Our customer is a chain of pool shops that sells cleaning machines under its own name. It reopens prices every year and charges returns back to us, so the machine must be cheap to repeat and hard to break. Its buyers own private pools and want floor, walls and waterline cleaned without a hose or mains cable in the water.

They need a cordless tracked pool cleaning robot. The owner charges it, drops it in, lifts it out by hand or with a pole hook, and empties it without tools. Worn scrubbing parts must be changeable at home. The catch must stay inside when the robot stops, and water must drain as it is lifted. The chain also wants other colours from the same tools.

It works in chlorinated and salt water and lies in the sun between uses. Fingers must not reach any fast-turning part. It is a mid-priced product: cost matters, after watertightness. We mould, press, cast, machine and weld, with the usual suppliers of drives, textiles, electronics, rubber, springs, batteries and fasteners.

| Item | Target or limit |
|---|---|
| Volume | 30,000 a year |
| Pool | 120 m², 3 m deep |
| Run on one charge | 1.5 h at 65 W rated |
| Travel speed | 10 m/min |
| Filtered flow | 11.5 m³/h |
| Filtration | 200 µm; 60 µm with fine filter |
| Catch | 1 kg wet; 3.5 L with coarse filter alone |
| Size, L × W × H | 420 × 400 × 270 mm at most |
| Dry mass | 9 kg at most |
| Lifting load | 120 N |
| Sealing | IP68 at 3 m |
| Finger guard | stops a 12 mm test finger |
| Charger (existing) | 25.2 V, 1.78 A |

## Design

Positions are in mm from the pool floor midway between the axles: x sideways, z up, the nose toward −y.

**1. What the pool asks of the machine**
- At 3 m the water presses with 0.03 MPa.
- A 240 mm wide brush at 10 m/min covers 2.4 m² a minute, so 120 m² takes 50 minutes without overlap. The 1.5 h leaves time for walls and second passes.
- The 120 N lift covers 8 kg of robot, 1 kg of dirt and about 3 kg of trapped water.
- On a wall, the tracks must carry the underwater weight by friction alone.

**2. A small dry box in a flooded hull**
A fully dry hull would save sealed plugs. But 10 litres of dry space displaces 10 kg, more than the mass limit, so the robot would float. Only motors, battery and main board stay dry, in a box 216 × 102 mm in plan at its floor. The rest floods.

The box stands behind the brush and the basket behind the box. A basket under the pump would shorten the robot, but the pump would block its way out. Here a rear lid opens 90° and the basket lifts straight up.

**3. Two motors for the tracks and the brush**
A motor on the front axle line would need no extra gear. That line lies 51 mm from the brush axis and the fins reach 49 mm, so a 37 mm gearbox has no room. The motor sits behind, and a 14-tooth pinion drives 49 teeth on the wheel, module 1.5, 47.25 mm between axes.
- Speed: 74 rpm × 14/49 = 21 rpm; on a 150 mm belt line, 10 m/min.
- Torque: 0.7 N m × 3.5 × 0.9 = 2.2 N m at the wheel.
- Pinion tooth: 0.7 N m / 10.5 mm = 67 N. Over 8 mm of face, with a form factor of 0.35, that is 16 MPa. The driver limits the wheel to 3.5 N m, or 25 MPa. Acetal yields at about 65 MPa; the teeth's fatigue life has still to be tested.
- The pinion's hub runs in a 14 mm plain bush, so the motor shaft takes torque alone.

A brush motor would add a shaft seal. Instead, a 16-tooth idler passes the wheel's motion to each brush half. The brush turns at 74 rpm in the wheel's direction and sweeps dirt back to the intake. Allowing 0.3 N m for a brush half, or about 1.1 N m at the wheel, 1.1 / 0.075 = 15 N of pull remains per track.

The TPU tracks have no tensioner. The wheels are 0.7 mm larger in radius than the track as moulded, which stretches it by 0.5%.

**4. Holding on to the wall**
A propeller on the centre plane draws water through the floor and throws it out of the deck. Its 44 mm pitch at 2,600 rpm, with a third of slip, moves water at 1.27 m/s through the 58 mm duct, round a 14 mm hub: about 11.4 m³/h. The jet presses the robot down with 1,000 × 0.0032 × 1.27 = 4.1 N, and suction adds to it; we estimate 7 N in all.

Foam floats of 568 cm³ lift 5.6 N and leave an estimated 2 N of weight. Without them the weight would exceed the pressing force, and the tracks would need a friction above 1. Most of the floats sit high and forward, so the robot sinks nose up and air under the lid runs to its seam.

**5. A brush the owner can renew**
The fins sweep 1.7 mm below the tracks, so they bend against the floor. They sit on separate split TPE strips that hook into slots in the core. A one-piece sleeve would have to slide off the end, which means removing the roller. An acetal arm 3.2 mm thick carries the inner ends of both halves, so little floor goes unbrushed.

**6. The basket and its way in**
Water enters a slot of about 134 × 19 mm at 1.2 m/s and lifts a silicone flap, which falls shut when the pump stops. The PP basket carries 180 µm mesh. A 50 µm pleated liner of 0.24 m² stands inside, where water passes at only 13 mm/s. Its soft upper rim comes 0.3 mm larger all round than the basket and presses on it; a rim 0.15 mm clear would let grit of up to 150 µm past. Two rubber flaps at the rear drain the hull when the nose is lifted.

**7. Three metres of water on the box**
The housing is flame-rated PBT-GF30, 4 mm thick. Its floor, taken as a strip of 92 mm span, sees 0.75 × 0.03 × (92/4)² = 12 MPa. A 3 mm silicone cord, squeezed by 22%, seals the cover under 16 screws; depth presses the cover on harder.

Each drive shaft has one lip seal and the pump shaft two. Their seats are bored after moulding, in line with the bush or motor, because a seal wears quickly on an offset shaft. The pump motor turns about 10 W into heat (45 W in, 35 W at the shaft); an aluminium mount leads it to the tower's wall.

**8. One bar takes the lift**
Hand and hook share a recess in the nose, about 40 mm high, with a bar under it. Between fascia screws 223 mm apart, 120 N bends the bar with 6.7 N m. A bare wall 18 mm high and 2.5 mm thick would see about 350 MPa. A second wall behind it makes a channel about 13 mm deep and brings this to roughly 20 MPa. If the two fascia screws carry a central load alone, they pass 60 N each into a bulkhead on the tub.

**9. Energy and leads**
The charger fixes six cells in series; two of 2.6 Ah in parallel give 5.2 Ah, or 6 × 3.6 × 5.2 = 112 Wh. Cells of 2.3 Ah would give 99 Wh, which is 1.52 h at 65 W with no reserve for ageing. Above 100 Wh, stricter transport rules apply; the reserve needs it, and the chain must still be asked whether it can ship such packs. Pump and drives draw 45 + 2 × 9 = 63 W, leaving 2 W on average for electronics. Four leads leave the box through sealed M8 sockets with different pole counts, so none can be swapped. Each has a loop, so it is plugged with the shell raised. No lead crosses a moving joint.

**10. Colour without new tools**
Shell, lid and bulkhead are one colour of ASA, chosen for sunlight. Trim, badges and light bars are separate, so a new version needs only other granulate.

**Making**
- Injection moulded: ASA hull and covers; PC-ABS visor; PC lamp lens; ABS duct, brush cores and board tray; acetal gears and latch; HDPE brush bushes; PBT-GF30 wheels and housing; PP basket; PA6-GF30 propeller; TPU tracks; TPE strips, drain flaps and wiper. At 30,000 a year tools pay back. Walls are drafted, and slides form the side holes.
- Die-cast: pump mount.
- Pressed silicone: gasket and button cap.
- Die-cut: floats, inlet flap, lid mesh and battery pad.
- Bought: motors, battery, seals, drive bushes, liner, sonar, sockets, relief valve and stainless screws.
- Made to our drawings by suppliers: circuit boards and latch spring.

**Assembly**
1. Fit seals, battery, tray, gearmotors and board in the housing. Fit the pump motor in the cover, plug its leads and close it; add propeller and duct.
2. Build the brush, basket, shell with lid, and visor as groups.
3. Fit flaps, wiper, front floats, bulkhead and brush to the tub.
4. Set in the sealed unit, centre it with the drive bushes, then screw its feet.
5. Plug the shell's leads, drop in the basket and fit the shell; then plug the visor's leads and fit the visor.
6. Fit gears, wheels, tracks, side plates and wheel covers.

For service, wheel covers unclip to reach one screw per wheel.

**Check against the brief**
- Volume: not shown; cavities and cycle times have to be worked out, first for the 240,000 wide brush strips a year. Cost: not costed; it must be before release.
- Pool, wall climbing and waterline: to be tested; weight and pressing force are estimates, trapped air changes the weight, and floats that leave the water stop lifting.
- Run time: to be tested. 112 / 65 = 1.7 h from a new pack; 1.5 h takes 98 Wh, so the pack may lose 13% as it ages, less the charge still in it at the 20 V cut-off and what the charging diode keeps out.
- Speed: met at rated load, 10 m/min.
- Flow: missed by the estimate; 11.4 m³/h is just short of the target, and the slip in it is assumed. A pitch of 45 mm instead of 44 mm would add only 2%, less than the slip is uncertain by. The pitch must be set with sample propellers, by measured flow and within the pump's 45 W.
- Filtration: coarse met, 180 µm. Fine missed: the liner stops 50 µm, but some water passes it by, through the 180 µm windows in the basket's lid. The liner needs a cover with a float valve for the air, which has to be worked out; whether the valve stays shut on a wall has to be tested. A cover of 50 µm cloth alone would trap the air: wet, it holds back 4 × 0.072 N/m / 0.00005 m = 5,800 Pa, or 0.6 m of water, and the basket is under 0.2 m high.
- Catch: volume met, about 4 L; the fine liner takes some of it. The 1 kg load is to be tested.
- Size: met, 367 × 360 × 240 mm over brush fins, wheel covers and socket cap.
- Mass: met, 8 kg.
- Lift: to be tested, also with the hand under the visor, which three screws hold.
- IP68: to be tested. The single drive seals are the likeliest leak.
- Finger guard: met at the grille, whose widest gap is 10.7 mm. Missed at the duct: its bars leave 11 mm at most, but hang 80 mm free from the roof, and 1 N at the foot bends one by at least 80³ / (3 × 2,300 × 13.5) = 5.5 mm. Ribs on the housing cover must hold their feet.
- Charger: voltage and current fit: 6 × 4.2 V = 25.2 V, and the sockets carry 2 A. But the charging diode takes some tenths of a volt, so the pack never fills; a transistor must replace it.
- Colours and emptying without tools: met; latch, handle and clasp work by hand. Home brush change, draining and keeping the catch in: to be tested.
- Salt water: met in material but for the lip seals, whose springs lie in the water and are ordered only as stainless; the order must name 316. Screws, pins, shafts and the latch spring are 316. Our coiler takes only 304 wire, which salt water would pit, so the spring comes from a spring maker who takes 316.
- Chlorine and sun: to be tested. Chlorine attacks acetal, the visor's PC-ABS needs a UV-stabilised grade, and the battery's heat in the sun has to be measured.
- Clearance: the wiper's clamp stands 6.4 mm off the floor and may touch raised drain covers. This stays open: the chain must be asked how high these stand, and the clamp's edges must slope.

**Open points**
The model that follows does not yet have these changes, and they hold up its release:
- Propeller pitch, as the samples set it.
- The liner's cover with its float valve.
- The lip seals' springs, to be ordered in 316.
- Ribs that hold the feet of the duct's bars.
- A transistor for the charging diode.
- Sloping edges on the wiper's clamp.
- A UV-stabilised grade of PC-ABS for the visor.

design.py (build123d, millimetres) builds the pieces and their assembly, and ends with product, the parts list, where each made piece names the folder of its shop programs. Its other words: bodies: what moves as one, the first standing still; joins: how the copies of a body hold; joints: a tree, each at 0 in the pose drawn; after: joints that move first; holds_by: the pair that keeps a setting, or hand, or load; stops: copies that meet at the end of a range; couples: gears, screws, belts and cables; rolls: how it runs on the floor; springs: their two ends; cables: drawn only; order: each copy with the way it comes from, and how far; show: about six seconds of the product at work; comes_out: pulls right out; along: threaded on before the wire is fixed; limbs: a latch, tab or flap that bends as part of its piece; carries: the load of its use; yearly: how many are made in a year; spec: the ratings, loads, sizes and flows of such a product; drives: what moves each axis; tools: tool points with their payload. Part 1 of 4:

FILE: design.py
"""Cordless tracked pool cleaner. The brush is toward -y, the robot's left is +x."""

import math
from functools import cache

from build123d import *


WALL, DRAFT, SHUT_OFF = 2.5, 0.6, 3  # the last is the lean of edges along which a mould's halves shut on each other
COVE, RIB_COVE = 1.2, 0.6  # radii of the inside corners between walls, and at the roots of ribs and thin walls
ADD, CUT, KEEP = Mode.ADD, Mode.SUBTRACT, Mode.INTERSECT
SIDES = (1, -1)

# Thread-forming screws: pilot, clearance hole, boss
PILOT = {2.2: 1.7, 2.9: 2.3, 3.5: 2.8, 4.2: 3.3}
CLEAR = {2.2: 2.5, 2.9: 3.3, 3.5: 4.0, 4.2: 4.6}
BOSS = {2.2: 4.8, 2.9: 6.2, 3.5: 7.4, 4.2: 8.6}
SUNK_HEADS = {2.9: 5.5, 3: 6.72}  # ISO 7050 and ISO 10642
BARB, HOOK_TIP, HOOK_RAMP = 0.8, 4, 0.45  # snap hooks; their 60 degree ramps let go under a lever

# Running gear; the _X sizes are distances from the centre plane
AXLE_Y, AXLE_Z = 98, 82
TRACK_X, TRACK_TEETH_X = (142, 176), (144.4, 174.2)
RIB_R, BAND_R, BELT_R, TOOTH_R = 82, 76, 72.8, 69.2
STRETCH = 0.7  # the wheels are so much larger in radius than the track as moulded, which keeps it taut
WHEEL_TEETH, RUN_TEETH, TEETH_A_RIB = 108, 45, 3
WHEEL_WEB_X, HUB_X, HUB_D = (162.3, 165.5), (TRACK_X[0], 165.5), 29.4
STUB_D, STUB_X = 24, 166
COVER_R, COVER_FLAT_R, COVER_X = 72.5, 60.5, (174.6, 180)
GATE_FLAT = 0.3  # on the cover's rim, under the track's edge: it keeps the gate's vestige off the track
COVER_HOOKS, COVER_HOOK_W = [(u, v) for u in (-22, 22) for v in (-50, 50)], 10
PLATE_X, PLATE_H, PLATE_R = 178, 71, 75.5
PLATE_HOOKS, PLATE_HOOK_W = [(u, v) for u in (-22, 22) for v in (-58, 58)], 10

# Gears
MODULE, GEAR_X, BACKLASH, PRESSURE_ANGLE = 1.5, (133, 141), 0.15, math.radians(20)
RING_TEETH, PINION_TEETH, IDLER_TEETH = 49, 14, 16
SHIFT = {RING_TEETH: -0.4, PINION_TEETH: 0.4, IDLER_TEETH: 0.3}  # profile shifts, which thicken the acetal teeth
SHAFT_D, SHAFT_FLAT, SHAFT_END_X, SHOULDER_LENGTH = 8, 3.2, 127.5, 4
JOURNAL_D, JOURNAL_X, JOURNAL_PLAY, PINION_WEB = 14, 115.5, 0.08, SHOULDER_LENGTH - 0.3
BUSH_D, DRIVE_BUSH_D, DRIVE_BUSH_X, IDLER_PIN_D, WASHER_T = 18, 20, (114.5, 132.5), 8, 0.8
PINION_AT = (-AXLE_Y + MODULE * (RING_TEETH + PINION_TEETH) / 2, AXLE_Z)

# Brush
BRUSH_AT, BRUSH_R = (-136, 47.3), 49  # the fins sweep 1.7 below the tracks, and bent so far press on the floor with about 2.5 N
FINS, FIN_CLIP = 24, (1.2, 2.5)  # places round a strip, one of which its joint takes; and the fins' clipped corners
CORE_D, CORE_X, CORE_KEY = 60, (4.7, 124.7), 4
RING_WIDE, RING_NARROW, RING_SLIT, WIDE_RINGS = 27.2, 11, 1.6, 4
DISC_D, SUPPORT_T = 76, 3.2
SUPPORT_SCREWS, SUPPORT_FOOT_T, SUPPORT_TENON = [(s * 9, -68) for s in SIDES], 3.3, (-100, -92)

# Tub
TUB_X, TRAY_X, TRAY_R, TUB_R, FLOOR_Z, TUB_WALL = 131.7, 141, 77, 76, 10, 3.2
TUB_TOP, TUB_LOW = AXLE_Z + TRAY_R, FLOOR_Z - 1
HOOD_R, HOOD_Y, HOOD_Z, FRONT_WALL_Y, FRONT_WALL_Z = 53, -158, 100, -126.3, 140
THROAT, THROAT_Z = (70, 67, 92), 38  # half width, front, rear
GUIDE_X = 89.5  # the ribs that lead the basket onto the throat
DRAIN_X, DRAIN_Z, DRAIN_Y = (17, 111), (36, 69), 160
FLAP_PEGS, FLAP_PEG_Z = (-32, 0, 32), 64.5
SKIRT_SCREWS = [(x, 100) for x in (-105, -35, 35, 105)]
SHELL_SCREWS, SHELL_TAB_X = [(44, 142), (AXLE_Y, 142)], (138.3, 140.8)  # y and z
TUB_TAB_X, TUB_TAB_Y, TUB_TAB_Z = (133.4, 137.4), (-130, -124), 160  # it locates the shell in the wheel arch
BULKHEAD_SCREWS = [(s * 98, 113) for s in SIDES]

# The skin: half rings of control points from the front centre round to the rear centre, bottom to top
SILL = [(0, -181, 78), (60, -181, 78), (130, -181, 78), (168, -181, 78), (178, -110, 78), (174, 10, 78), (168, 110, 78), (166, 181, 78), (128, 181, 78), (60, 181, 78), (0, 181, 78)]
KNEE = [(0, -174, 112), (60, -174, 112), (126, -175, 112), (162, -171, 114), (175, -108, 125), (171, 10, 125), (165, 108, 125), (158, 175, 118), (128, 177, 116), (60, 177, 116), (0, 177, 116)]
HIP = [(0, -169, 140), (58, -168, 140), (118, -165, 139), (158, -157, 151), (167, -103, 162), (164, 10, 165), (160, 105, 166), (150, 163, 158), (125, 172, 154), (60, 173, 152), (0, 173, 152)]
WAIST = [(0, -165, 166), (57, -163, 166), (114, -156, 164), (141, -138, 179), (151, -97, 184), (153, 10, 186), (152, 100, 187), (143, 150, 187), (121, 165, 187), (60, 168, 187), (0, 169, 187)]
CREASE = [(0, -159, 204), (55, -158, 204), (106, -151, 205), (134, -131, 205), (143, -95, 208), (148, 10, 211), (147, 97, 212), (136, 142, 212), (113, 158, 212), (58, 164, 213), (0, 165, 213)]
SHOULDER = [(0, -154, 212), (51, -153, 212), (97, -145, 213), (119, -125, 215), (128, -93, 216), (137, 10, 222), (134, 88, 222), (123, 127, 221), (101, 144, 221), (52, 151, 221), (0, 152, 221)]
CROWN = [(0, -130, 218), (43, -128, 218), (83, -121, 219), (106, -104, 220), (116, -72, 221), (122, 15, 226), (121, 82, 226), (112, 114, 224), (91, 130, 224), (46, 134, 224), (0, 135, 224)]
STEP = [(0, -103, 223), (35, -102, 223), (69, -97, 223), (93, -82, 223), (104, -51, 224), (106, 20, 229), (106, 76, 228), (99, 102, 226), (79, 113, 226), (40, 116, 226), (0, 117, 226)]
DECK_Z = 232
DECK = [(x, y, DECK_Z) for x, y in [(0, -83), (28, -82), (56, -78), (77, -66), (87, -42), (91, 18), (91, 64), (85, 85), (67, 94), (33, 97), (0, 98)]]
RINGS = [SILL, KNEE, HIP, WAIST, CREASE, SHOULDER, CROWN, STEP, DECK]
BANDS = [(0, 3), (3, 4), (4, 5), (5, 7), (7, 8)]  # rings that one smooth face runs through

# Shell
SEAM, LID_SEAM = 0.5, 0.3
FENDER_R, FENDER_Z, FOOT_Z, TAIL_Z = 89, 175, 85, 91
UNDER_SILLS = [(-220, 0), (220, 0), (220, TAIL_Z), (0, TAIL_Z), (-10, FOOT_Z), (-220, FOOT_Z)]
VISOR_Y, VISOR_SEAM_Z, VISOR_BOW, VISOR_FLOOR_X, VISOR_FLOOR_Z = -95, 200, 17, 102, 166
GRIP = [(-126, 170), (-86, 121.5, 36), (86, 121.5, 36), (126, 170)]
FASCIA_SCREWS, FASCIA_TAB_Y = [(s * 111.5, 109.5) for s in SIDES], -161
BAR_WEB_X, BAR_WEB_Z = 95, (132, 105)  # the web that makes a channel of the bar under the grip; air leaves round its ends
VISOR_SCREWS, VISOR_T = [(x, 160.5) for x in (-95, 0, 95)], 3.3
BULKHEAD_Y, EAR_Y, EAR_Z, TRIM_Y = -129, -135, 104.5, -155
SHELF_Z, PARTITION_Y = (166.4, 169), (-93, -90.6)  # they shut the hull's front, so that the pump draws through the intake
BROW_SOCKETS, SOCKET_HOLE = {"sonar": (-66, 186), "lamps": (66, 186)}, 10.2  # in the partition
OUTLET_AT, OUTLET_D = (0, -26), 58
OUTLET_SCREWS = [(0, OUTLET_AT[1] + s * 36.5) for s in SIDES]
DISH_X, DISH_Y, DISH_Z, PANEL_HOLE = 94, -50, 216, 16.2
WELL_X, WELL_Y = 138.4, 151
LEDGE_RIBS = (29.2, 108)  # they close the channel under the ledge, between side wall and fender
RAIL_X, RAIL_PLAY = 35, 0.8  # rails under the ledge keep the basket's clasp clear of it
BADGE_AT, BADGE_TILT, BADGE_T = (147.5, -24, 199), (14.5, 2.0), 2.4
BADGE = [(-44, 6.5, 1), (-39, -6.5, 2), (-32, -8.6, 4), (37, -5, 2), (43.5, 2, 1), (35, 8.6, 2)]
BARS, BAR_W = {"long": (1, 3.2, 74), "short": (-7, -2.2, 55)}, 3  # middle and length
BADGE_PINS, BADGE_PIN_D = (-30, 28), 2.6
SONAR_AT, SONAR_X, SONAR_Z, SONAR_D, BEZEL_Y = -30, (-61.5, -38), 185, 19, -167.5
BEZEL_COVE = 0.5  # at the root of the bezel's cup; the visor's opening is chamfered for it
LAMP_X, LAMP_Y, LAMP_Z = (-29, 0, 29), -124, 214

# Lid
HINGE_X, HINGE_Y, HINGE_Z, LID_R, LID_OPEN = 102, -10, 208, 40, 90
RIM_Z, RIM_SLOPE = 195, 0.058
RIB_LAP_X, RIB_STAGGER = (55, 80), 6  # the front rib's three lengths overlap, and the air under the lid passes between them to the seam
MOUNT_Z, ARM_W, ARM_T, ARM_SCREWS_Y, CLEVIS_SCREW = 216, 12, 4, (45, 57), 13
LATCH_Y, LATCH_Z, LATCH_W, LATCH_LIFT = 151.5, 207, 60, 10
LATCH_MOUNT_Z, LATCH_SCREWS, LATCH_PIN = 211.5, [(s * 42, 145) for s in SIDES], 70
CATCH_Y, CATCH_Z = (156.5, 162.4), 195
LATCH_STEM_Y = CATCH_Y[0] + 0.5
LATCH_BARB_Z = CATCH_Z - 0.5  # the barb's face, low enough for its tip to swing in under the catch
LATCH_POCKET = [(-30, CATCH_Z + WALL), (30, CATCH_Z + WALL), (33, 206), (-33, 206)]
LATCH_NOTCH = [(-LATCH_W / 2 - 1.3, 195), (LATCH_W / 2 + 1.3, 195), (LATCH_W / 2 + 0.5, 209.2, 2), (-LATCH_W / 2 - 0.5, 209.2, 2)]
SPRING_Y, SPRING_Z, SPRING_D, SPRING_WIRE = 159, (204.7, 212.7), 5, 0.5
BUFFER_X, BUFFER_H, BUFFER_SQUEEZE = 119.5, 3, 0.3  # two rubber buffers hold the basket down on its throat

# Floats under the shelf, on the rear wall and high on the side walls right the robot, a little nose up, so that the air under the lid runs to its seam.
# With the air that stays in small pockets, they leave about 2 N of weight under water
FLOAT, FLOAT_Z, FRONT_FLOATS = (200, 60, 10), 136, 3
REAR_FLOAT_AT, REAR_FLOAT_TILT = (56, 171.3, 141.5), 6.5
SIDE_FLOAT, SIDE_FLOAT_AT = (110, 33), (133.1, -33, 193.5)

# Basket, 4 litres inside
BASKET_Z, BASKET_WALL, BASKET_LID_Z = (25, 180), 2, 200
BASKET_FOOT, BASKET_MOUTH, BASKET_R = (125, 41.5, 140), (126.5, 39, 148), 12  # half width, front, rear
CLASP_Z, BASKET_OUT = 156, 260
BASKET_HINGE, BASKET_OPEN, BASKET_STOP = (34.5, BASKET_Z[1]), 190, 18  # the stops meet so far from the pin
KNUCKLE_D, KNUCKLE_X = 8, ((108.9, 113.4), (113.7, 120.2), (120.5, 124.9))  # basket, lid, basket
CHIMNEY_Z, FUNNEL, INLET_SCREWS = THROAT_Z + BASKET_WALL, (5, 9), [(x, 59) for x in (-50, 0, 50)]  # the funnel's flare and height
HANDLE_X, HANDLE_Y, HANDLE_Z = 50, 94, 180
MESH_T = 0.3

# Sealed unit
BOX_X, BOX_Y, BOX_R, BOX_WALL = 108, (-78, 24), 11, 4
BOX_Z, FLANGE_Z, BOX_ROOF_Z, TOWER_Z, TOWER_D = 17, 118, 137, 166, 77
FLANGE_W, GASKET_OUT, CORD_D, GROOVE = 12, 1.6, 3, (3.8, 2.35)
BOX_SCREWS = [(x, y) for x in (-96, -48, 0, 48, 96) for y in (BOX_Y[0] - 8, BOX_Y[1] + 8)] + [(s * (BOX_X + 8), y) for s in SIDES for y in (-70, -20, 16)]
BOX_PINS, BOX_FEET, FLOOR_BOSS_Z = [(s * 72, BOX_Y[0] - 8) for s in SIDES], [(s * 84, y) for s in SIDES for y in (-46, -8)], 30
PIN_TRAVEL = 0.6  # of two locating pins one stands in a hole and one in a slot, which takes up what the mouldings shrink differently
MOTOR_X, MOTOR_Y, MOTOR_PCD, MOTOR_SEAT_X, NOSE_D = 104.2, PINION_AT[0] + 7, 31, 109.5, 12
SEAL_X, SEAL_D, SEAL_W, BOSS_END_X = 109, 18, 5, 127.5
BATTERY, BATTERY_Y, BATTERY_Z, PAD_T = (114, 72, 39), -22, 22, 1.5
BATTERY_PAD = [(s * (BATTERY[0] / 2 - 1), t * (BATTERY[1] / 2 - 1), 3) for s, t in ((-1, -1), (1, -1), (1, 1), (-1, 1))]
TRAY_Z, TRAY_T, TRAY_SCREWS = BATTERY_Z + BATTERY[2], 2.2, [(s * 66, y) for s in SIDES for y in (-48, 6)]
BOARD, BOARD_Y, BOARD_Z = (168, 42), -3, 71
BOARD_HOLES = [(x, y) for x in (-80, 80) for y in (-17, 17)] + [(0, -17)]
MOUNT_T, PUMP_PCD, PUMP_BOSS_D, PUMP_SEAL_Z, PUMP_END_Z = 3, 25, 16, 168.5, 200
PUMP_Z = TOWER_Z - BOX_WALL - MOUNT_T
PUMP_SCREWS = [(OUTLET_AT[0] + s * 19, OUTLET_AT[1] + t * 19) for s in SIDES for t in SIDES]
LEAD_SOCKETS = {"button": (-88, -50), "sonar": (-88, -22), "lamps": (88, -22), "charger": (88, -50)}
VALVE_AT = (92, 7)
BLADES, BLADE_Z, BLADE_RISE = 3, 195, 11

# Duct on the sealed unit
DUCT_X, DUCT_Y, DUCT_R, DUCT_Z = 72, (-68, 28.5), 45, 220
DUCT_SCREWS, DUCT_PINS = [(s * 63, -59) for s in SIDES], [(s * 77, -2) for s in SIDES]
GUARD_BARS, GUARD_PITCH, GUARD_Y = 12, 10.5, (17, 23)


# ---------------------------------------------------------------- features


def lean(length, draft=DRAFT):
    return abs(length) * math.tan(math.radians(draft))


def polar(r, angle, about=(0, 0)):
    return about[0] + r * math.cos(math.radians(angle)), about[1] + r * math.sin(math.radians(angle))


def spot(axis, u, v, w):
    """The point (u, v) of a sketch that lies at w on the axis: (y, z) for x, (x, z) for y, (x, y) for z."""
    return Vector(*{"x": (w, u, v), "y": (u, w, v), "z": (u, v, w)}[axis])


def rect(u0, u1, v0, v1, r=0):
    return [(u0, v0, r), (u1, v0, r), (u1, v1, r), (u0, v1, r)]


def around(u, v, wide, high, r=0):
    return rect(u - wide / 2, u + wide / 2, v - high / 2, v + high / 2, r)


def stadium(r):
    """The outline round both axles, seen from the side."""
    return rect(-AXLE_Y - r, AXLE_Y + r, AXLE_Z - r, AXLE_Z + r, r)


def grown(points, by):
    """The outline moved outward on every side."""
    corners = [Vector(*p[:2]) for p in points]
    turn = math.copysign(1, sum(a.cross(b).Z for a, b in zip(corners, corners[1:] + corners[:1])))
    out = []
    for k, p in enumerate(points):
        a, b = (corners[k] - corners[k - 1]).normalized(), (corners[(k + 1) % len(points)] - corners[k]).normalized()
        move = Vector(a.Y + b.Y, -a.X - b.X) * (turn * by / (1 + a.dot(b)))
        r = max(p[2] + by * math.copysign(1, turn * a.cross(b).Z), 0.2) if len(p) > 2 and p[2] else 0
        out.append((p[0] + move.X, p[1] + move.Y, r))
    return out


def sketch(axis, points, w):
    """A face from corners (u, v) or (u, v, radius)."""
    corners, bends = [spot(axis, *p[:2], w) for p in points], []
    for k, (p, c) in enumerate(zip(points, corners)):
        if len(p) < 3 or not p[2]:
            bends.append((c, None, c))
            continue
        a, b = (corners[k - 1] - c).normalized(), (corners[(k + 1) % len(points)] - c).normalized()
        half = math.acos(a.dot(b)) / 2
        run = p[2] / math.tan(half)
        bends.append((c + a * run, c + (a + b).normalized() * (p[2] / math.sin(half) - p[2]), c + b * run))
    edges = []
    for (start, middle, end), following in zip(bends, bends[1:] + bends[:1]):
        if middle is not None:
            edges.append(Edge.make_three_point_arc(start, middle, end))
        if (following[0] - end).length > 1e-5:
            edges.append(Edge.make_line(end, following[0]))
    return Face(Wire(edges))


def place(solids, mode=ADD, pair=False):
    """Adds, cuts or keeps the solids; with pair, their mirror images on the other side too."""
    solids = [s for shape in (solids if isinstance(solids, list) else [solids]) for s in shape.solids()]
    add(solids + [s.mirror(Plane.YZ) for s in solids if pair], mode=mode)


def pad(axis, outlines, w0, w1, draft=0, mode=ADD, pair=False):
    """Extrudes one outline or several from w0 to w1; with draft they narrow toward w1."""
    outlines = outlines if isinstance(outlines[0], list) else [outlines]
    way = spot(axis, 0, 0, w1 - w0)
    if draft:
        narrow = -math.copysign(lean(w1 - w0, abs(draft)), draft)
        place([loft([sketch(axis, o, w0), sketch(axis, grown(o, narrow), w1)], ruled=True, mode=Mode.PRIVATE) for o in outlines], mode, pair)
    else:
        place([extrude(sketch(axis, o, w0), way.length, way.normalized(), mode=Mode.PRIVATE) for o in outlines], mode, pair)


def blend(axis, sections, mode=ADD, pair=False):
    """Lofts straight from one (outline, w) to the next."""
    place(loft([sketch(axis, o, w) for o, w in sections], ruled=True, mode=Mode.PRIVATE), mode, pair)


def turn(axis, places, profile, mode=ADD, pair=False):
    """Revolves a profile of (radius, w) about the axis at each place."""
    side = "y" if axis == "z" else "z"
    flat = [((r, w, *e) if axis != "x" else (w, r, *e)) for r, w, *e in profile]
    body = revolve(sketch(side, flat, 0), Axis((0, 0, 0), spot(axis, 0, 0, 1)), mode=Mode.PRIVATE)
    place([body.translate(spot(axis, u, v, 0)) for u, v in places], mode, pair)


def boss(axis, places, d, w0, w1, draft=DRAFT, mode=ADD, pair=False):
    """Round posts of diameter d at their tip w1, wider by the draft at their root w0."""
    turn(axis, places, [(0, w0), (d / 2 + lean(w1 - w0, draft), w0), (d / 2, w1), (0, w1)], mode, pair)


def hole(axis, places, d, w0, w1, pair=False):
    boss(axis, places, d, w0, w1, 0, CUT, pair)


def pilot(axis, places, size, mouth, end, mode=CUT, pair=False):
    """Drafted holes for thread-forming screws of that size, with the pilot's diameter at half their depth."""
    boss(axis, places, PILOT[size] - lean(end - mouth), mouth, end, DRAFT, mode, pair)


def slot(at, d, travel, w0, w1):
    """A hole along z, drawn out by travel both ways along x."""
    pad("z", around(*at, d + 2 * travel, d, d / 2), w0, w1, mode=CUT)


def cove(part, radius, longer=0.0, **spans):
    """Rounds the sharp inside corners that lie within the spans, such as y=(from, to) or z=height; x counts to both sides."""
    spans = {axis: sorted(span) if isinstance(span, tuple) else (span, span) for axis, span in spans.items()}
    inside = lambda p: all(low - 0.01 < {"x": abs(p.X), "y": p.Y, "z": p.Z}[axis] < high + 0.01 for axis, (low, high) in spans.items())
    flanks, corners = {}, []
    for face in part.faces():
        for edge in face.edges():
            flanks.setdefault(edge, []).append(face)
    for edge, faces in flanks.items():
        if len(faces) == 2 and edge.length > longer and all(inside(edge @ t) for t in (0, 0.25, 0.5, 0.75, 1)):
            first, second = (face.normal_at(edge @ 0.5) for face in faces)
            if first.cross(second).dot(edge % 0.5) < -0.5:
                corners.append(edge)
    fillet(corners, radius)


def hook(seat, width, length, grip, thick=1.8, free=0):
    """A snap hook. The seat's origin is the edge that it catches, z points to its root, y the way of its barb. A rib stiffens all but the free length."""
    with BuildPart() as p:
        pad("z", grown(rect(-width / 2, width / 2, -thick, BARB), lean(length)), length, -HOOK_TIP, DRAFT)
        pad("x", [(0, grip), (0, 0), (BARB, -HOOK_RAMP), (BARB, -HOOK_RAMP - 0.4), (-0.9, -HOOK_TIP - 1), (3, -HOOK_TIP - 1), (3, grip)], -width, width, mode=CUT)
        if free:
            blend("z", [(rect(-0.85, 0.85, -thick - 9, -0.5), length), (rect(-0.55, 0.55, -thick - 2, -0.5), free)])
    return seat.location * p.part


def hook_window(seat, width, grip, thick=1.8):
    """The opening that such a hook passes through."""
    with BuildPart() as p:
        pad("z", rect(-width / 2 - 0.25, width / 2 + 0.25, -thick - BARB - 0.25, 0.05), -1, grip + 1)
    return seat.location * p.part


def seat(origin, out, up):
    return Plane(origin=origin, x_dir=Vector(out).cross(Vector(up)), z_dir=up)


def involute(angle):
    return math.tan(angle) - angle


def centres(a, b):
    """The distance between the axes of two gears, given by their teeth."""
    wanted, angle = involute(PRESSURE_ANGLE) + 2 * math.tan(PRESSURE_ANGLE) * (SHIFT[a] + SHIFT[b]) / (a + b), PRESSURE_ANGLE
    for _ in range(6):
        angle += (wanted - involute(angle)) / math.tan(angle) ** 2
    return MODULE * (a + b) / 2 * math.cos(PRESSURE_ANGLE) / math.cos(angle)


def gear(teeth, w, thin=0.0):
    """The face of an involute spur gear with fully rounded roots and a tooth on +x."""
    pitch, shift = MODULE * teeth / 2, MODULE * SHIFT[teeth]
    base, root, tip = pitch * math.cos(PRESSURE_ANGLE), pitch + shift - 1.3 * MODULE - thin, pitch + shift + MODULE - thin
    thick = math.pi * MODULE / 2 + 2 * shift * math.tan(PRESSURE_ANGLE) - BACKLASH
    half = lambda r: math.degrees(thick / 2 / pitch + involute(PRESSURE_ANGLE) - involute(math.acos(min(base / r, 1))) - thin / r)
    start, edges = max(base, root + 0.35 * MODULE), []
    at = lambda r, a: Vector(*polar(r, a), w)
    for k in range(teeth):
        middle, step = k * 360 / teeth, 360 / teeth
        for way in SIDES:
            edges.append(Edge.make_three_point_arc(*(at(r, middle + way * half(r)) for r in (start, (start + tip) / 2, tip))))
        edges.append(Edge.make_line(at(tip, middle - half(tip)), at(tip, middle + half(tip))))
        edges.append(Edge.make_three_point_arc(at(start, middle + half(start)), at(root, middle + step / 2), at(start, middle + step - half(start))))
    return Face(Wire(edges))


def flatted(play, w0, w1, mode=ADD):
    """A drafted spigot or bore along z with the shafts' two flats, so much larger all round at its end w1."""
    with BuildPart() as p:
        boss("z", [(0, 0)], SHAFT_D + 2 * play, w0, w1, 0.52)
        pad("z", rect(SHAFT_FLAT + play, SHAFT_D, -SHAFT_D, SHAFT_D), w1, w0, 0.52, CUT, pair=True)
    place(p.part, mode)


def countersink(places, size, face, depth, mode=CUT):
    """Holes for countersunk screws that go in along z from that face, toward its depth."""
    clear, way = CLEAR.get(size, size + 0.3) / 2, math.copysign(1, depth - face)
    rim = SUNK_HEADS[size] / 2 + 0.15
    turn("z", places, [(0, face), (rim, face), (clear, face + way * (rim - clear)), (clear, depth), (0, depth)], mode)


O = [(0, 0)]


# ---------------------------------------------------------------- the skin


def half_ring(points):
    first, last, spans = points[0], points[-1], len(points) - 1
    poles = [first, Vector(points[1].X / 3, first.Y, first.Z), *points[1:-1], Vector(points[-2].X / 3, last.Y, last.Z), last]
    return Edge.make_bspline(poles, [0] * 3 + list(range(spans + 1)) + [spans] * 3, 3)


@cache
def skin(inset=0.0):
    """The body's outer shape as one solid, or the same so much further in."""
    net, wires = [[Vector(p) for p in ring] for ring in RINGS], []
    for i, ring in enumerate(net):
        moved = []
        for j, p in enumerate(ring):
            along = Vector(1 if j == 0 else -1, 0, 0) if j in (0, len(ring) - 1) else (ring[j + 1] - p).normalized() + (p - ring[j - 1]).normalized()
            below = along.cross(p - net[i - 1][j] if i else Vector(0, 0, 1)).normalized()
            above = along.cross(net[i + 1][j] - p).normalized() if i + 1 < len(net) else Vector(0, 0, 1)
            moved.append(p - (below + above) * (inset / (1 + below.dot(above))) if i else p - below * inset)
        edge = half_ring(moved)
        wires.append(Wire([edge, edge.mirror(Plane.YZ)]))
    faces = [f for a, b in BANDS for f in Shell.make_loft(wires[a : b + 1], ruled=b == a + 1).faces()]
    return Solid(Shell([Face(wires[0]), *faces, Face(wires[-1])])).fix()


def within(shape, inset=WALL / 2):
    """What of a rib or boss lies under the skin."""
    return [s for solid in shape.solids() for s in solid.intersect(skin(inset)).solids()]


def rim_z(y):
    return RIM_Z + (y - HINGE_Y - LID_R) * RIM_SLOPE


@cache
def lid_room(more=0.0):
    """All that lies behind the lid's seam and above its rim."""
    r, y = LID_R - more, HINGE_Y + LID_R - more
    with BuildPart() as p:
        pad("x", [(y + 0.5, rim_z(y) - more, 2), (200, rim_z(200) - more), (200, 300), (HINGE_Y + 20, 300), (HINGE_Y + 20, HINGE_Z + 5), (y - 0.2, HINGE_Z + 5)], -200, 200)
        boss("x", [(HINGE_Y, HINGE_Z)], 2 * r, -200, 200, 0, CUT)
    return p.part


def ahead_of_deck(more=0.0):
    with BuildPart() as p:
        with BuildSketch(Plane.XY.offset(VISOR_SEAM_Z)):
            with BuildLine():
                bow = ThreePointArc((-130, VISOR_Y + more), (0, VISOR_Y - VISOR_BOW + more), (130, VISOR_Y + more))
                Polyline(bow @ 1, (190, VISOR_Y + more), (190, -195), (-190, -195), (-190, VISOR_Y + more), bow @ 0)
            make_face()
        extrude(amount=110, dir=(0, lean(1, SHUT_OFF), 1), both=True)
    return p.part


@cache
def visor_room(more=0.0):
    """All that lies ahead of the deck and above the waist."""
    waist = half_ring([Vector(x, -200, z + 0.6 - more) for x, _, z in WAIST]).trim(0, 0.47)
    end, top = waist @ 1, Vector(200, -200, 300)
    rim = [end, Vector(200, -200, end.Z + 20), top, Vector(0, -200, top.Z), waist @ 0]
    with BuildPart() as p:
        place(Solid.extrude(Face(Wire([waist, *(Edge.make_line(a, b) for a, b in zip(rim, rim[1:]))])), (0, 120, 1.2)), pair=True)
        place(ahead_of_deck(more), KEEP)
    return p.part


@cache
def grip_room(more=0.0):
    """The U-shaped opening under the visor."""
    with BuildPart() as p:
        pad("y", grown([(GRIP[0][0] - 1, 200), *GRIP, (GRIP[3][0] + 1, 200)], more), -200, BULKHEAD_Y - 8)
    return p.part


@cache
def under_room(more=0.0):
    """All that lies under the shell's lower edge: the wheel arches, the arch over the brush, and the sills."""
    arch = [(-AXLE_Y - FENDER_R, 40), (-AXLE_Y - FENDER_R, AXLE_Z + FENDER_R - 1.7, FENDER_R - 1), (168, FENDER_Z + 1, 22), (168, 150), (200, 150), (200, 40)]
    brow = [(-131.5, 40), (-131, FOOT_Z), (-127.5, 92, 6), (-90, 100.5, 150), (0, 103.5, 1500), (90, 100.5, 150), (127.5, 92, 6), (131, FOOT_Z), (131.5, 40)]
    with BuildPart() as p:
        pad("x", grown(arch, more), TRAY_X - 4, 220, pair=True)
        pad("y", grown([(-TRAY_X + 1.6, 30), (TRAY_X - 1.6, 30), (TRAY_X + 0.8, 200), (-TRAY_X - 0.8, 200)], -more), -220, 220, mode=CUT)
        pad("y", grown(brow, more), -220, -140)
        pad("x", grown(UNDER_SILLS, more), -220, 220)
    return p.part


# ---------------------------------------------------------------- shell, visor and lid


def badge_plane():
    """The seat of the left badge: x runs aft, y up the side."""
    back, toe = map(math.radians, BADGE_TILT)
    return Plane(origin=BADGE_AT, x_dir=(math.sin(toe), math.cos(toe), 0), z_dir=(math.cos(back) * math.cos(toe), -math.cos(back) * math.sin(toe), math.sin(back)))


def badge_slots():
    """Openings in the shell's side for the badge's pins, as (y, z) outlines."""
    y, z = BADGE_AT[1], BADGE_AT[2] - 0.4
    return [around(y + u, z, BADGE_PIN_D + 0.4, BADGE_PIN_D + 1.2) for u in BADGE_PINS]


def well(more=0.0):
    """The opening for the basket, in plan."""
    return grown([(-WELL_X, HINGE_Y + LID_R - 1.5), (WELL_X, HINGE_Y + LID_R - 1.5), (WELL_X, WELL_Y, 32), (-WELL_X, WELL_Y, 32)], more)


def dish(more=0.0):
    """The hollow for the button or the socket, as a profile."""
    return [(0, DISH_Z - more), (15 + more * 0.6, DISH_Z - more), (26 + more * 1.1, DISH_Z + 22), (0, DISH_Z + 22)]


def make_shell():
    """Deck, sides, fenders, fascia and rear wall in one moulding."""
    seam_y, dishes = HINGE_Y + LID_R, [(s * DISH_X, DISH_Y) for s in SIDES]
    clevis_screws = [(s * HINGE_X + t * CLEVIS_SCREW, HINGE_Y) for s in SIDES for t in SIDES]
    with BuildPart() as walls:  # the walls that stand on the tub, behind the tracks
        pad("z", rect(132.8, 135.9, -150, seam_y - 1.5), 228, 125, 0.5)
        pad("z", rect(131, 170, seam_y - 4, seam_y + 1), 228, RIM_Z - 3, DRAFT)
        pad("z", rect(133.2, WELL_X + 2, seam_y - 3.6, seam_y - 0.6), RIM_Z - 2, 150, DRAFT)
        pad("z", rect(WELL_X - 0.8, WELL_X + 3, seam_y - 3.4, 182), 222, TAIL_Z + 1, 0.52)
        pad("z", [rect(WELL_X + 2, 160, y, y + 1.6) for y in LEDGE_RIBS], RIM_Z + 3, RIM_Z - 6, 0.5)
        pad("x", stadium(TRAY_R), 100, 150, mode=CUT)
        pad("x", grown(rect(*TUB_TAB_Y, 140, TUB_TAB_Z), 0.2), 130, 140, mode=CUT)
        pad("z", [rect(*SHELL_TAB_X, y - 6, y + 6) for y, _ in SHELL_SCREWS], TUB_TOP + 2, SHELL_SCREWS[0][1] - 6, 0.5)
        pad("z", rect(104, 119, FASCIA_TAB_Y - WALL - 0.6, FASCIA_TAB_Y + 0.6), 165, 104, 0.5)  # tab for the fascia screw, and its gussets
        pad("z", [rect(x, x + 2.2, -185, FASCIA_TAB_Y + 0.3) for x in (102.8, 118)], 165, 104.5, 0.5)
    with BuildPart() as under_deck:
        turn("z", dishes, dish(WALL))
        boss("z", clevis_screws, BOSS[2.9], DECK_Z, MOUNT_Z)
        backing = [rect(x - 0.9, x + 0.9, HINGE_Y, HINGE_Y + 24) for x in (HINGE_X - CLEVIS_SCREW, HINGE_X + CLEVIS_SCREW)] + [around(HINGE_X, HINGE_Y + 13.2, 2 * CLEVIS_SCREW, 1.8)]
        pad("z", backing, DECK_Z, MOUNT_Z, 0.5, pair=True)  # ribs behind the open lid's stops
    with BuildPart() as partition:
        pad("z", rect(-134.5, 134.5, *PARTITION_Y), DECK_Z - 4, SHELF_Z[1] - 0.28, 0.5)
    with BuildPart() as lining:  # stiffens the bar under the grip, which the retrieval hook pulls on
        blend("y", [(grown(GRIP, WALL), y) for y in (-185, TRIM_Y - WALL - 0.5)])
        pad("z", rect(-104, 104, -190, TRIM_Y - WALL - 0.6), 160, 110, DRAFT, KEEP)
        pad("z", rect(-BAR_WEB_X, BAR_WEB_X, FASCIA_TAB_Y - WALL, FASCIA_TAB_Y, 1), *BAR_WEB_Z, 0.5)
        cove(lining.part, COVE)
    with BuildPart() as ledge:  # the rim that the lid shuts on, sunk at the latch
        pad("x", [(seam_y, RIM_Z - 2.8), (180, rim_z(180) - 2.8), (180, 206), (seam_y, 206)], -170, 170)
        pad("z", rect(-35, 35, WELL_Y - 2, 180), CATCH_Z, 204)
        pad("z", well(0.5), 180, 210, mode=CUT)
    with BuildPart() as rails:
        crest = BASKET_MOUTH[2] + RAIL_PLAY
        pad("z", rect(RAIL_X - 1.1, RAIL_X + 1.1, crest, 185), rim_z(WELL_Y), 160, 0.5, pair=True)
        pad("x", [(WELL_Y + 1, rim_z(WELL_Y)), (crest - 1, CATCH_Z), (crest - 1, 177), (175, 160), (190, 160), (190, rim_z(WELL_Y))], -50, 50, mode=KEEP)
    with BuildPart() as badge_seat:
        pad("z", grown(BADGE, 0.3), 0, 6, -20)
    with BuildPart() as p:
        add(skin())
        add(skin(WALL), mode=CUT)
        place(within(walls.part), pair=True)
        place(within(partition.part))
        cove(p.part, COVE, x=(0, 134), y=(PARTITION_Y[1] - 1, seam_y - 3.5), z=(SHELF_Z[0], DECK_Z))
        place(within(under_deck.part) + within(ledge.part) + within(rails.part) + within(lining.part))
        for room in (under_room(), visor_room(), grip_room(), lid_room()):
            add(room, mode=CUT)
        with BuildPart(mode=CUT):  # hollows, seats and holes
            turn("z", dishes, dish())
            boss("z", dishes, PANEL_HOLE, DISH_Z - 4, DISH_Z + 1, 0)
            boss("z", [OUTLET_AT], OUTLET_D + 0.4, DECK_Z - 4, DECK_Z + 1, 0)
            boss("z", OUTLET_SCREWS, BOSS[2.9] + 0.6, DECK_Z - 4, DECK_Z + 1, 0)
            pilot("z", clevis_screws, 2.9, MOUNT_Z, MOUNT_Z + 8, ADD)
            boss("x", SHELL_SCREWS, CLEAR[3.5], SHELL_TAB_X[0] - 1, SHELL_TAB_X[1] + 1, 0, pair=True)
            boss("y", FASCIA_SCREWS, 9, -190, FASCIA_TAB_Y - WALL, 0)
            boss("y", FASCIA_SCREWS, CLEAR[3.5], -170, FASCIA_TAB_Y + 2, 0)
            boss("y", BROW_SOCKETS.values(), SOCKET_HOLE, PARTITION_Y[0] - 0.5, PARTITION_Y[1] + 0.5, 0)
            pad("y", LATCH_POCKET, WELL_Y + 2.6, 180)
            pad("z", rect(-12.8, 12.8, *CATCH_Y), CATCH_Z - 1, CATCH_Z + 4)
            place(badge_plane().location * badge_seat.part, pair=True)
            pad("x", badge_slots(), 142, 155, pair=True)
        with BuildPart():  # lip at the middle of the rear edge, and the clips' frames at its ends
            pad("x", [(178, TAIL_Z), (182, TAIL_Z), (181.9, TAIL_Z + 1.6), (178, TAIL_Z + 2.2)], -15, 15)
            pad("x", [(178, TAIL_Z), (182, TAIL_Z), (181.9, TAIL_Z + 1.8), (178, TAIL_Z + 1.8)], 127, 139, pair=True)
            for x in (127, 137.4):
                pad("x", [(178, TAIL_Z + 1), (181.9, TAIL_Z + 1), (179, TAIL_Z + 15), (176.4, TAIL_Z + 15)], x, x + 1.6, pair=True)
        # Radii where the partition's front, the side walls, the hollows, the lining, the ledge and the outer gussets meet the skin
        cove(p.part, COVE, x=(0, 134), y=(PARTITION_Y[0] - 0.5, PARTITION_Y[0] + 1), z=(SHELF_Z[0], DECK_Z))
        cove(p.part, COVE, x=(135, 136.5), y=(VISOR_Y, seam_y - 3), z=(CREASE[0][2], DECK_Z))
        cove(p.part, COVE, longer=50, x=(WELL_X - 1, WELL_X + 1), y=(140, 180))
        cove(p.part, COVE, x=(DISH_X - 26, DISH_X + 26), y=(DISH_Y - 25, DISH_Y + 25))
        cove(p.part, COVE, x=(0, 103.1), y=(-171, -160), z=(118, 139))
        cove(p.part, COVE, longer=30, x=(0, WELL_X), y=(120, 170), z=(CATCH_Z, CATCH_Z + 6))
        cove(p.part, COVE, longer=50, x=(WELL_X + 2, 150), y=(LEDGE_RIBS[0], LEDGE_RIBS[1] + 1), z=(RIM_Z - 4, RIM_Z + 4))
        cove(p.part, COVE, longer=30, x=(WELL_X - 1, WELL_X), y=(seam_y - 2, seam_y), z=(TUB_TOP, RIM_Z))
        cove(p.part, RIB_COVE, longer=30, x=(119, 121), y=(-175, FASCIA_TAB_Y + 1))
    return p.part


def bezel_outline(more=0.0, longer=0.0):
    """The long oval with its larger end on the centre plane."""
    with BuildSketch(Plane.XZ) as s:
        with Locations(((SONAR_X[0] - longer) / 2 + 1, SONAR_Z)):
            SlotCenterToCenter(2 - SONAR_X[0] + longer, 31 + 2 * more)
        with Locations((2, SONAR_Z)):
            Circle(17.8 + more)
    return s.sketch.face()


def bezel_cup(more=0.0):
    return grown(around(SONAR_AT, SONAR_Z, 86, 25, 12), more)


def icons(more=0.0):
    """The three U-shaped lamp windows."""
    u = [(-4, 4), (-4, -4, 1.5), (4, -4, 1.5), (4, 4), (2.6, 4), (2.6, -2.6), (-2.6, -2.6), (-2.6, 4)]
    return [grown([(x + a, LAMP_Y + b, *r) for a, b, *r in u], more) for x in LAMP_X]


def blister(inset=0.0):
    """The raised seat of the sensor bezel."""
    front = BEZEL_Y + 2 + inset
    faces = [bezel_outline(more - inset, longer).translate((0, y, 0)) for more, longer, y in ((0, 0, front), (1.2, 8, -148))]
    return Solid.make_loft([f.outer_wire() for f in faces], ruled=True)


def visor_floor_x(y):
    """Half the width of the visor's floor, whose sides lean."""
    return VISOR_FLOOR_X + lean(y - BULKHEAD_Y, SHUT_OFF)


def make_visor():
    """Black brow over the grip recess. The hand and the hook carry the robot by the bar under the recess."""
    with BuildPart() as floor:
        blend("y", [(around(0, VISOR_FLOOR_Z + up + VISOR_T / 2, 2 * visor_floor_x(y), VISOR_T), y) for y, up in ((-170, 0.1), (BULKHEAD_Y, -0.4))])
    with BuildPart() as p:
        add(skin())
        add(blister())
        add(visor_room(-SEAM), mode=KEEP)
        add(skin(WALL), mode=CUT)
        place(within(floor.part, 0.3))
        cove(p.part, COVE, longer=50, y=(-162, -150), z=(VISOR_FLOOR_Z + VISOR_T - 0.3, VISOR_FLOOR_Z + VISOR_T + 0.3))
        with BuildPart(mode=CUT):
            add(blister(2.2))
            add(floor.part, mode=CUT)
        pad("y", [[(x - 6.5, VISOR_FLOOR_Z + 1), (x - 6.5, z - 6.5, 6.4), (x + 6.5, z - 6.5, 6.4), (x + 6.5, VISOR_FLOOR_Z + 1)] for x, z in VISOR_SCREWS], BULKHEAD_Y, BULKHEAD_Y - VISOR_T)
        hole("y", VISOR_SCREWS, CLEAR[2.9], BULKHEAD_Y - VISOR_T - 0.5, BULKHEAD_Y + 1)
        blend("y", [(bezel_cup(0.1 + more), BEZEL_Y + depth) for more, depth in ((2 * BEZEL_COVE, 2 - BEZEL_COVE), (0, 2 + BEZEL_COVE), (0, 6))], CUT)
        pad("y", [around(x, 208.3, wide, 2.2, 1) for x, wide in ((-97, 4), (0, 5.5), (97, 4))], -170, -135, mode=CUT)  # air vents
        pad("z", icons(0.05), LAMP_Z, 230, mode=CUT)
        cove(p.part, COVE, longer=45, x=(55, 90), y=(-163, -150), z=(168, 202))  # where the bezel's seat runs out
    return p.part


def bezel_hooks():
    return [seat((SONAR_AT, BEZEL_Y + 4.3, SONAR_Z + s * 12.5), (0, 0, s), (0, -1, 0)) for s in SIDES]


BEZEL_BACK_Y, SONAR_BOARD_Y, SONAR_BOARD_SCREW = -148, -155, (3, SONAR_Z)


def sonar_room():
    """The inside of the bezel's cup, round the boss for the board."""
    with BuildPart() as p:
        pad("y", bezel_cup(-1.6), BEZEL_BACK_Y, BEZEL_Y + 2, 0.5)
        boss("y", [SONAR_BOARD_SCREW], BOSS[2.2], BEZEL_Y + 2, SONAR_BOARD_Y, mode=CUT)
        fillet(p.edges().group_by(Axis.Y)[0], 0.8)
    return p.part


def make_sensor_bezel():
    """Face plate of the sonar, and the cup in which its board is potted."""
    with BuildPart() as p:
        extrude(bezel_outline().translate((0, BEZEL_Y + 2, 0)), 2, (0, -1, 0))
        pad("y", bezel_cup(), BEZEL_Y + 2, BEZEL_BACK_Y, 0.5)
        cove(p.part, BEZEL_COVE)
        add(sonar_room(), mode=CUT)
        for catch in bezel_hooks():
            z, s = catch.origin.Z, catch.y_dir.Z
            pad("x", [(catch.origin.Y, z - s), (catch.origin.Y, z + s * 0.5), (catch.origin.Y + 3, z - s * 0.2), (catch.origin.Y + 3, z - s)], SONAR_AT - 6, SONAR_AT + 6)
        pilot("y", [SONAR_BOARD_SCREW], 2.2, SONAR_BOARD_Y, BEZEL_Y + 2)
        turn("y", [(x, SONAR_Z) for x in SONAR_X], [(0, BEZEL_Y), (SONAR_D / 2 + 0.7, BEZEL_Y), (SONAR_D / 2 + 0.05, BEZEL_Y + 0.7), (SONAR_D / 2 + 0.05, BEZEL_Y + 3), (0, BEZEL_Y + 3)], CUT)
    return p.part

def make_bulkhead():
    """Back wall of the grip recess: it ties visor, fascia and tub together, and its shelf meets the shell's partition."""
    back, foot = BULKHEAD_Y + WALL, EAR_Z
    ear = [(41, 137), (41, 124, 3), (50, foot), (122, foot), (122, 137)]
    with BuildPart() as p:
        pad("y", [(s * x, z) for s in SIDES for x, z in ((129.15, 132), (129.15, 153.8), (133.1, 153.8), (133.1, SHELF_Z[1]))[::s]], back, BULKHEAD_Y)
        pad("y", rect(-133.1, 133.1, *SHELF_Z), back, PARTITION_Y[1] - 0.2, 0.52)  # shelf and ribs carry the lift
        cove(p.part, COVE, y=back)
        pad("y", [rect(x - 1, x + 1, FRONT_WALL_Z + 1, 167) for x in (-110, -80, -62, -44, -14, 14, 44, 62, 80, 110)], back, back + 2.8)
        pad("y", rect(-129, 129, 137.4, 139.2), back, back + 0.5)  # bead that closes on the tub's front wall
        pad("y", ear, back, EAR_Y, 3, pair=True)
        pad("y", [(43.5, 134.5), (43.5, 124.4, 1), (53.3, foot - 4), (119.5, foot - 4), (119.5, 134.5)], back, EAR_Y + WALL, 3, CUT, pair=True)
        cove(p.part, RIB_COVE, y=EAR_Y + WALL)
        boss("y", FASCIA_SCREWS, BOSS[3.5], EAR_Y, TRIM_Y)
        boss("y", VISOR_SCREWS, BOSS[2.9], back, back + 6)
        pilot("y", FASCIA_SCREWS, 3.5, TRIM_Y, EAR_Y + WALL)
        pilot("y", VISOR_SCREWS, 2.9, back + 6, BULKHEAD_Y)
        hole("y", BULKHEAD_SCREWS, CLEAR[3.5], EAR_Y, back)
    return p.part


def trim_back():
    """All that lies behind the white trim, which is shallowest along its lower run."""
    with BuildPart() as p:
        pad("x", [(TRIM_Y, 70), (TRIM_Y, 143), (TRIM_Y + 30, 200), (-100, 200), (-100, 70)], -170, 170)
        pad("z", [(-82, TRIM_Y + 1), (-68, TRIM_Y - 6, 10), (68, TRIM_Y - 6, 10), (82, TRIM_Y + 1)], 70, 200)
    return p.part


def make_trim():
    """White lining of the grip recess, held by the fascia screws."""
    x, z = FASCIA_SCREWS[0]
    with BuildPart() as p:
        pad("y", grown(GRIP, -0.2), BULKHEAD_Y - 6, -180, 0.7)
        pad("y", grown([(-133.4, 179), *GRIP[1:3], (133.4, 179)], -4), BULKHEAD_Y - 6, -180, -0.7, CUT)
        pad("y", rect(-140, 140, GRIP[0][1] - 0.6, 190), BULKHEAD_Y - 6, -180, -DRAFT, CUT)
        add(skin(-0.4), mode=KEEP)
        add(trim_back(), mode=CUT)
        pad("y", [(x + 5.5, z - 5.5, 5), (x + 5.5, z + 4, 5), (101.5, 142.5), (84, 127.5), (x - 6, z - 5.5, 5)], TRIM_Y, TRIM_Y - WALL, pair=True)
        boss("y", FASCIA_SCREWS, 8.4, TRIM_Y - WALL, FASCIA_TAB_Y + 0.15)
        boss("y", FASCIA_SCREWS, CLEAR[3.5], FASCIA_TAB_Y, TRIM_Y, mode=CUT)
    return p.part


def bar_outline(name, more=0.0):
    return around(0, 0, BARS[name][2] + 2 * more, BAR_W + 2 * more, BAR_W / 2 + more)


BAR_TILT, BAR_SINK = 1.6, 1.2


def make_badge_left():
    with BuildPart() as bars:
        for name, (u, v, _) in BARS.items():
            add(Pos(u, v, BADGE_T - BAR_SINK) * Rot(0, 0, BAR_TILT) * Solid.extrude(sketch("z", bar_outline(name, 0.12), 0), (0, 0, 3)))
    with BuildPart() as p:
        pad("z", BADGE, 0, BADGE_T, 10)
        boss("z", [(u, 0) for u in BADGE_PINS], BADGE_PIN_D, 0, -3)
        add(bars.part, mode=CUT)
    return p.part


def make_badge_right():
    with BuildPart() as p:
        add(mirror(make_badge_left(), Plane.YZ, mode=Mode.PRIVATE))
    return p.part


def light_bar(name):
    with BuildPart() as p:
        pad("z", bar_outline(name), 0, BAR_SINK + 0.4)
    return p.part


def make_long_bar():
    return light_bar("long")


def make_short_bar():
    return light_bar("short")


GRILLE_FOOT_Z = DECK_Z - 5.5


def grille_oval(less):
    """Flat at front and rear, with bulging sides."""
    return grown([(s * x, s * y, r) for s in SIDES for x, y, r in ((22, -42, 15), (41, 0, 46), (22, 42, 15))], -less)


def make_outlet_grille():
    """Dished ring with six spokes, a hoop and a hub."""
    r, top, bars_z = OUTLET_D / 2, DECK_Z + 6, DECK_Z + 3.6
    screws = [(0, y - OUTLET_AT[1]) for _, y in OUTLET_SCREWS]
    with BuildPart() as p:
        blend("z", [(grille_oval(0), DECK_Z), (grille_oval(0.3), DECK_Z + 1), (grille_oval(3.6), top - 0.5), (grille_oval(4.4), top)])
        blend("z", [([(*polar(r / math.cos(math.pi / 6), a), r - 0.3) for a in range(-60, 300, 60)], bars_z), (grille_oval(5.8), top)], CUT)
        with BuildPart(mode=CUT):
            pad("z", grille_oval(2.2), DECK_Z, DECK_Z + 2.2, 25)
            boss("z", O, 2 * r + 4, DECK_Z + 3, DECK_Z, 0, CUT)
        hole("z", O, 2 * r - 0.6, DECK_Z, top)
        with BuildSketch(Plane.XY.offset(bars_z - 3)):
            Circle(18.5)
            Circle(16.7, mode=CUT)
            Circle(6)
            for angle in (30, 90, 150):
                Rectangle(2 * r + 1, 1.8, rotation=angle)
            Circle(4, mode=CUT)
        extrude(amount=2.9)
        boss("z", screws, BOSS[2.9], DECK_Z + 2.5, GRILLE_FOOT_Z)
        pilot("z", screws, 2.9, GRILLE_FOOT_Z, GRILLE_FOOT_Z + 7.6)
    return p.part


def make_grille_clamp():
    """Holds the grille from below, and leads on from the duct."""
    r, top, low = OUTLET_D / 2, DECK_Z - WALL, GRILLE_FOOT_Z - WALL
    screws = [(0, y - OUTLET_AT[1]) for _, y in OUTLET_SCREWS]
    with BuildPart() as p:
        turn("z", O, [(r - 0.1, top), (r + 2.5, top), (r + 2.7, low), (r + 0.2, low)])
        pad("z", [rect(-5, 5, r + 1, 41.5, 2), rect(-5, 5, -41.5, -r - 1, 2)], low, GRILLE_FOOT_Z)
        hole("z", screws, CLEAR[2.9], low, GRILLE_FOOT_Z)
    return p.part


ARM_SCREWS = [(s * HINGE_X, y) for s in SIDES for y in ARM_SCREWS_Y]


BUFFERS, BUFFER_Z = [(s * BUFFER_X, HANDLE_Y) for s in SIDES], BASKET_LID_Z + BUFFER_H - BUFFER_SQUEEZE
RIM_BOSS = (WELL_X - 3.2, 68)
LID_GATE = (150.6, HINGE_Y + LID_R + 5)  # an upright land on the rim, on which the gate is cut flush


def make_lid():
    """Rear half of the deck, with ribs underneath. Its inner rim shuts on the shell's ledge, and a box parts the latch from the hull."""
    front, box = HINGE_Y + LID_R + 3, LATCH_PIN / 2 + 0.7
    with BuildPart() as rim:
        blend("z", [(well(2.4), 194), (well(2.8), 228)])
        blend("z", [(well(0.9), 194), (well(0.5), 228)], CUT)
        pad("z", rect(-150, 150, 0, front), 190, 230, mode=CUT)
        pad("z", rect(-box, box, 140, 170), 190, 230, -0.5, CUT)
        add(lid_room(), mode=KEEP)
    with BuildPart() as ribs:  # of the left half
        pad("z", [rect(WELL_X + 1.5, 160, y - 1, y + 1) for y in (front + 1, 58, 80, 102, 124)] + [rect(x - 1, x + 1, WELL_Y + 1.5, 170) for x in (52, 74, 96, 114)], 228, 194, 0.5)
        pad("z", rect(109.2, 111, front, 132), 232, 217, 0.5)
        boss("z", ARM_SCREWS[:2], BOSS[3.5], DECK_Z, MOUNT_Z)
        boss("z", LATCH_SCREWS[:1], BOSS[2.9], DECK_Z, LATCH_MOUNT_Z)
        pad("z", [rect(box - 3.6, box - 1.6, 145, LATCH_Y + 1), rect(box - 3, box + 1, LATCH_Y + 0.2, LATCH_Y + 2)], 226, LATCH_MOUNT_Z, 0.5)
        pad("z", rect(box, box + 2, LATCH_Y - 2, LATCH_Y + 5), 226, LATCH_Z - 2, 0.5)  # keeps the latch's pin in
        boss("z", BUFFERS[:1], 8.4, DECK_Z, BUFFER_Z)
        boss("z", [RIM_BOSS], 11, DECK_Z, 200)
        boss("z", BUFFERS[:1], 4.2, BUFFER_Z, DECK_Z, mode=CUT)
        boss("z", [RIM_BOSS], 7, 200, DECK_Z, mode=CUT)
    with BuildPart() as across:
        lengths = ((-WELL_X - 1, -RIB_LAP_X[0], front), (-RIB_LAP_X[1], RIB_LAP_X[1], front + RIB_STAGGER), (RIB_LAP_X[0], WELL_X + 1, front))
        pad("z", [rect(x0, x1, y, y + 1.8) for x0, x1, y in lengths], 234, 221, 0.5)
        pad("z", rect(-box + 1, box - 1, 144, 146), 226, LATCH_MOUNT_Z, 0.5)
        boss("z", [(0, SPRING_Y)], 6, 222, SPRING_Z[1])
    with BuildPart() as p:
        add(skin())
        add(skin(WALL), mode=CUT)
        place(within(ribs.part), pair=True)
        place(within(across.part))
        cove(p.part, RIB_COVE, x=(HINGE_X - 5, HINGE_X + 5), y=(ARM_SCREWS_Y[0] - 5, ARM_SCREWS_Y[1] + 5))
        pad("x", around(LID_GATE[1], RIM_Z + 0.7, 4.4, 2.8), LID_GATE[0] - 1.5, LID_GATE[0])
        add(lid_room(-LID_SEAM), mode=KEEP)
        place(within(rim.part))
        with BuildPart(mode=CUT):  # the spring's seat, the latch's notch and the screws' holes
            boss("z", [(0, SPRING_Y)], SPRING_D + 0.6, *SPRING_Z)
            pad("y", LATCH_NOTCH, 158, 175)
            pilot("z", ARM_SCREWS, 3.5, MOUNT_Z, MOUNT_Z + 9.7, ADD)
            pilot("z", LATCH_SCREWS, 2.9, LATCH_MOUNT_Z, LATCH_MOUNT_Z + 7.6, ADD)
        boss("z", [(0, SPRING_Y)], 3.2, SPRING_Z[1], SPRING_Z[1] - 2)
        # Radii at the roots of the inner rim and the latch's rib, and inside the rear crease
        cove(p.part, COVE, longer=15, x=(box, 125), y=(145, WELL_Y + 1), z=(209, 222))
        cove(p.part, RIB_COVE, longer=20, x=(0, box), y=(143, 147), z=(215, DECK_Z))
        cove(p.part, COVE, longer=12, x=(0, 112), y=(WELL_Y + 1, 164), z=(210, 212))
    return p.part


def make_hinge_arm():
    """Gooseneck that lifts the lid's front edge over the deck; with the lid open, its spur ramps the basket past the elbow. Its origin is the pin."""
    inner, outer, leg, foot, end = 43.6, 47.6, 2.2, MOUNT_Z - HINGE_Z, ARM_SCREWS_Y[1] - HINGE_Y + 5
    with BuildPart() as p:
        neck = [(-leg, 0), (-leg, -inner, 1.5), (-21, -37.6), (-22, -41), (0, -outer, 10), (outer, -outer, outer - 3.8), (outer, foot - ARM_T, 1.5), (end, foot - ARM_T), (end, foot), (inner, foot, 3), (inner, -inner, inner - 4.2), (leg, -inner, 1.5), (leg, 0)]
        pad("x", neck, -ARM_W / 2, ARM_W / 2, 0.7)
        boss("x", O, 8.6, -ARM_W / 2, ARM_W / 2)
        turn("x", O, [(0, -ARM_W / 2), (2.3, -ARM_W / 2), (1.975, 0.6 - ARM_W / 2), (1.975, ARM_W / 2 - 0.6), (2.3, ARM_W / 2), (0, ARM_W / 2)], CUT)
        hole("z", [(0, y - HINGE_Y) for y in ARM_SCREWS_Y], CLEAR[3.5], foot - ARM_T - 1, foot + 1)
    return p.part


def make_hinge_clevis():
    """Carries the hinge pin under the deck, and stops the open lid. Its origin is the pin."""
    top, cheek = MOUNT_Z - HINGE_Z, ARM_W / 2 + 0.3
    with BuildPart() as p:
        pad("z", rect(-CLEVIS_SCREW - 4, CLEVIS_SCREW + 4, -6, 16, 4), top, top - WALL)
        pad("z", rect(cheek, cheek + 3.4, -5, 5), top - WALL, -4.5, 0.5, pair=True)
        pad("z", rect(-cheek, cheek, 12, 14.5), top - WALL, 2.2, 0.5)
        hole("x", O, 4.25, -12, 12)
        hole("z", [(s * CLEVIS_SCREW, 0) for s in SIDES], CLEAR[2.9], top - 3, top)
    return p.part


def latch_window():
    """The opening in the latch's plate, over its barb."""
    return rect(-12.6, 12.6, LATCH_STEM_Y - 2.3, LATCH_STEM_Y + 0.12)


def make_latch():
    """Rocker: pushed up at its tab, which stands clear of the shell, it draws its hook out from under the shell's rim."""
    half, low, top, stem = LATCH_W / 2, SPRING_Z[0] - 2.2, SPRING_Z[0], LATCH_STEM_Y
    with BuildPart() as p:
        pad("z", [(-half, 144), (half, 144), (half, 170.4, 5), (-half, 170.4, 5)], low, top)
        pad("z", rect(-half + 4, half - 4, 164.2, 166.4), top, top + 1.95)
        pad("z", rect(half - 4, half, LATCH_Y - 3.4, LATCH_Y + 3.4), top, LATCH_Z + 3.4, 0.5, pair=True)
        sections = ((12.2, 0.12, 2.3, low), (12.1, 0, 2, LATCH_BARB_Z), (12, 0.7, 1.8, LATCH_BARB_Z - 4.3))
        blend("z", [(rect(-x, x, stem + front, stem + back), z) for x, front, back, z in sections])
        blend("z", [(rect(-x, x, stem + front, stem + 1.5), LATCH_BARB_Z - z) for x, front, z in ((11.9, -1.7, 0), (11.9, -1.7, 0.6), (11.8, 0.8, 4.2))])
        pad("z", latch_window(), low, top, -1, CUT)
        boss("z", [(0, SPRING_Y)], 3.2, top, top + 2)
        hole("x", [(LATCH_Y, LATCH_Z)], 3.25, -half, half)
    return p.part
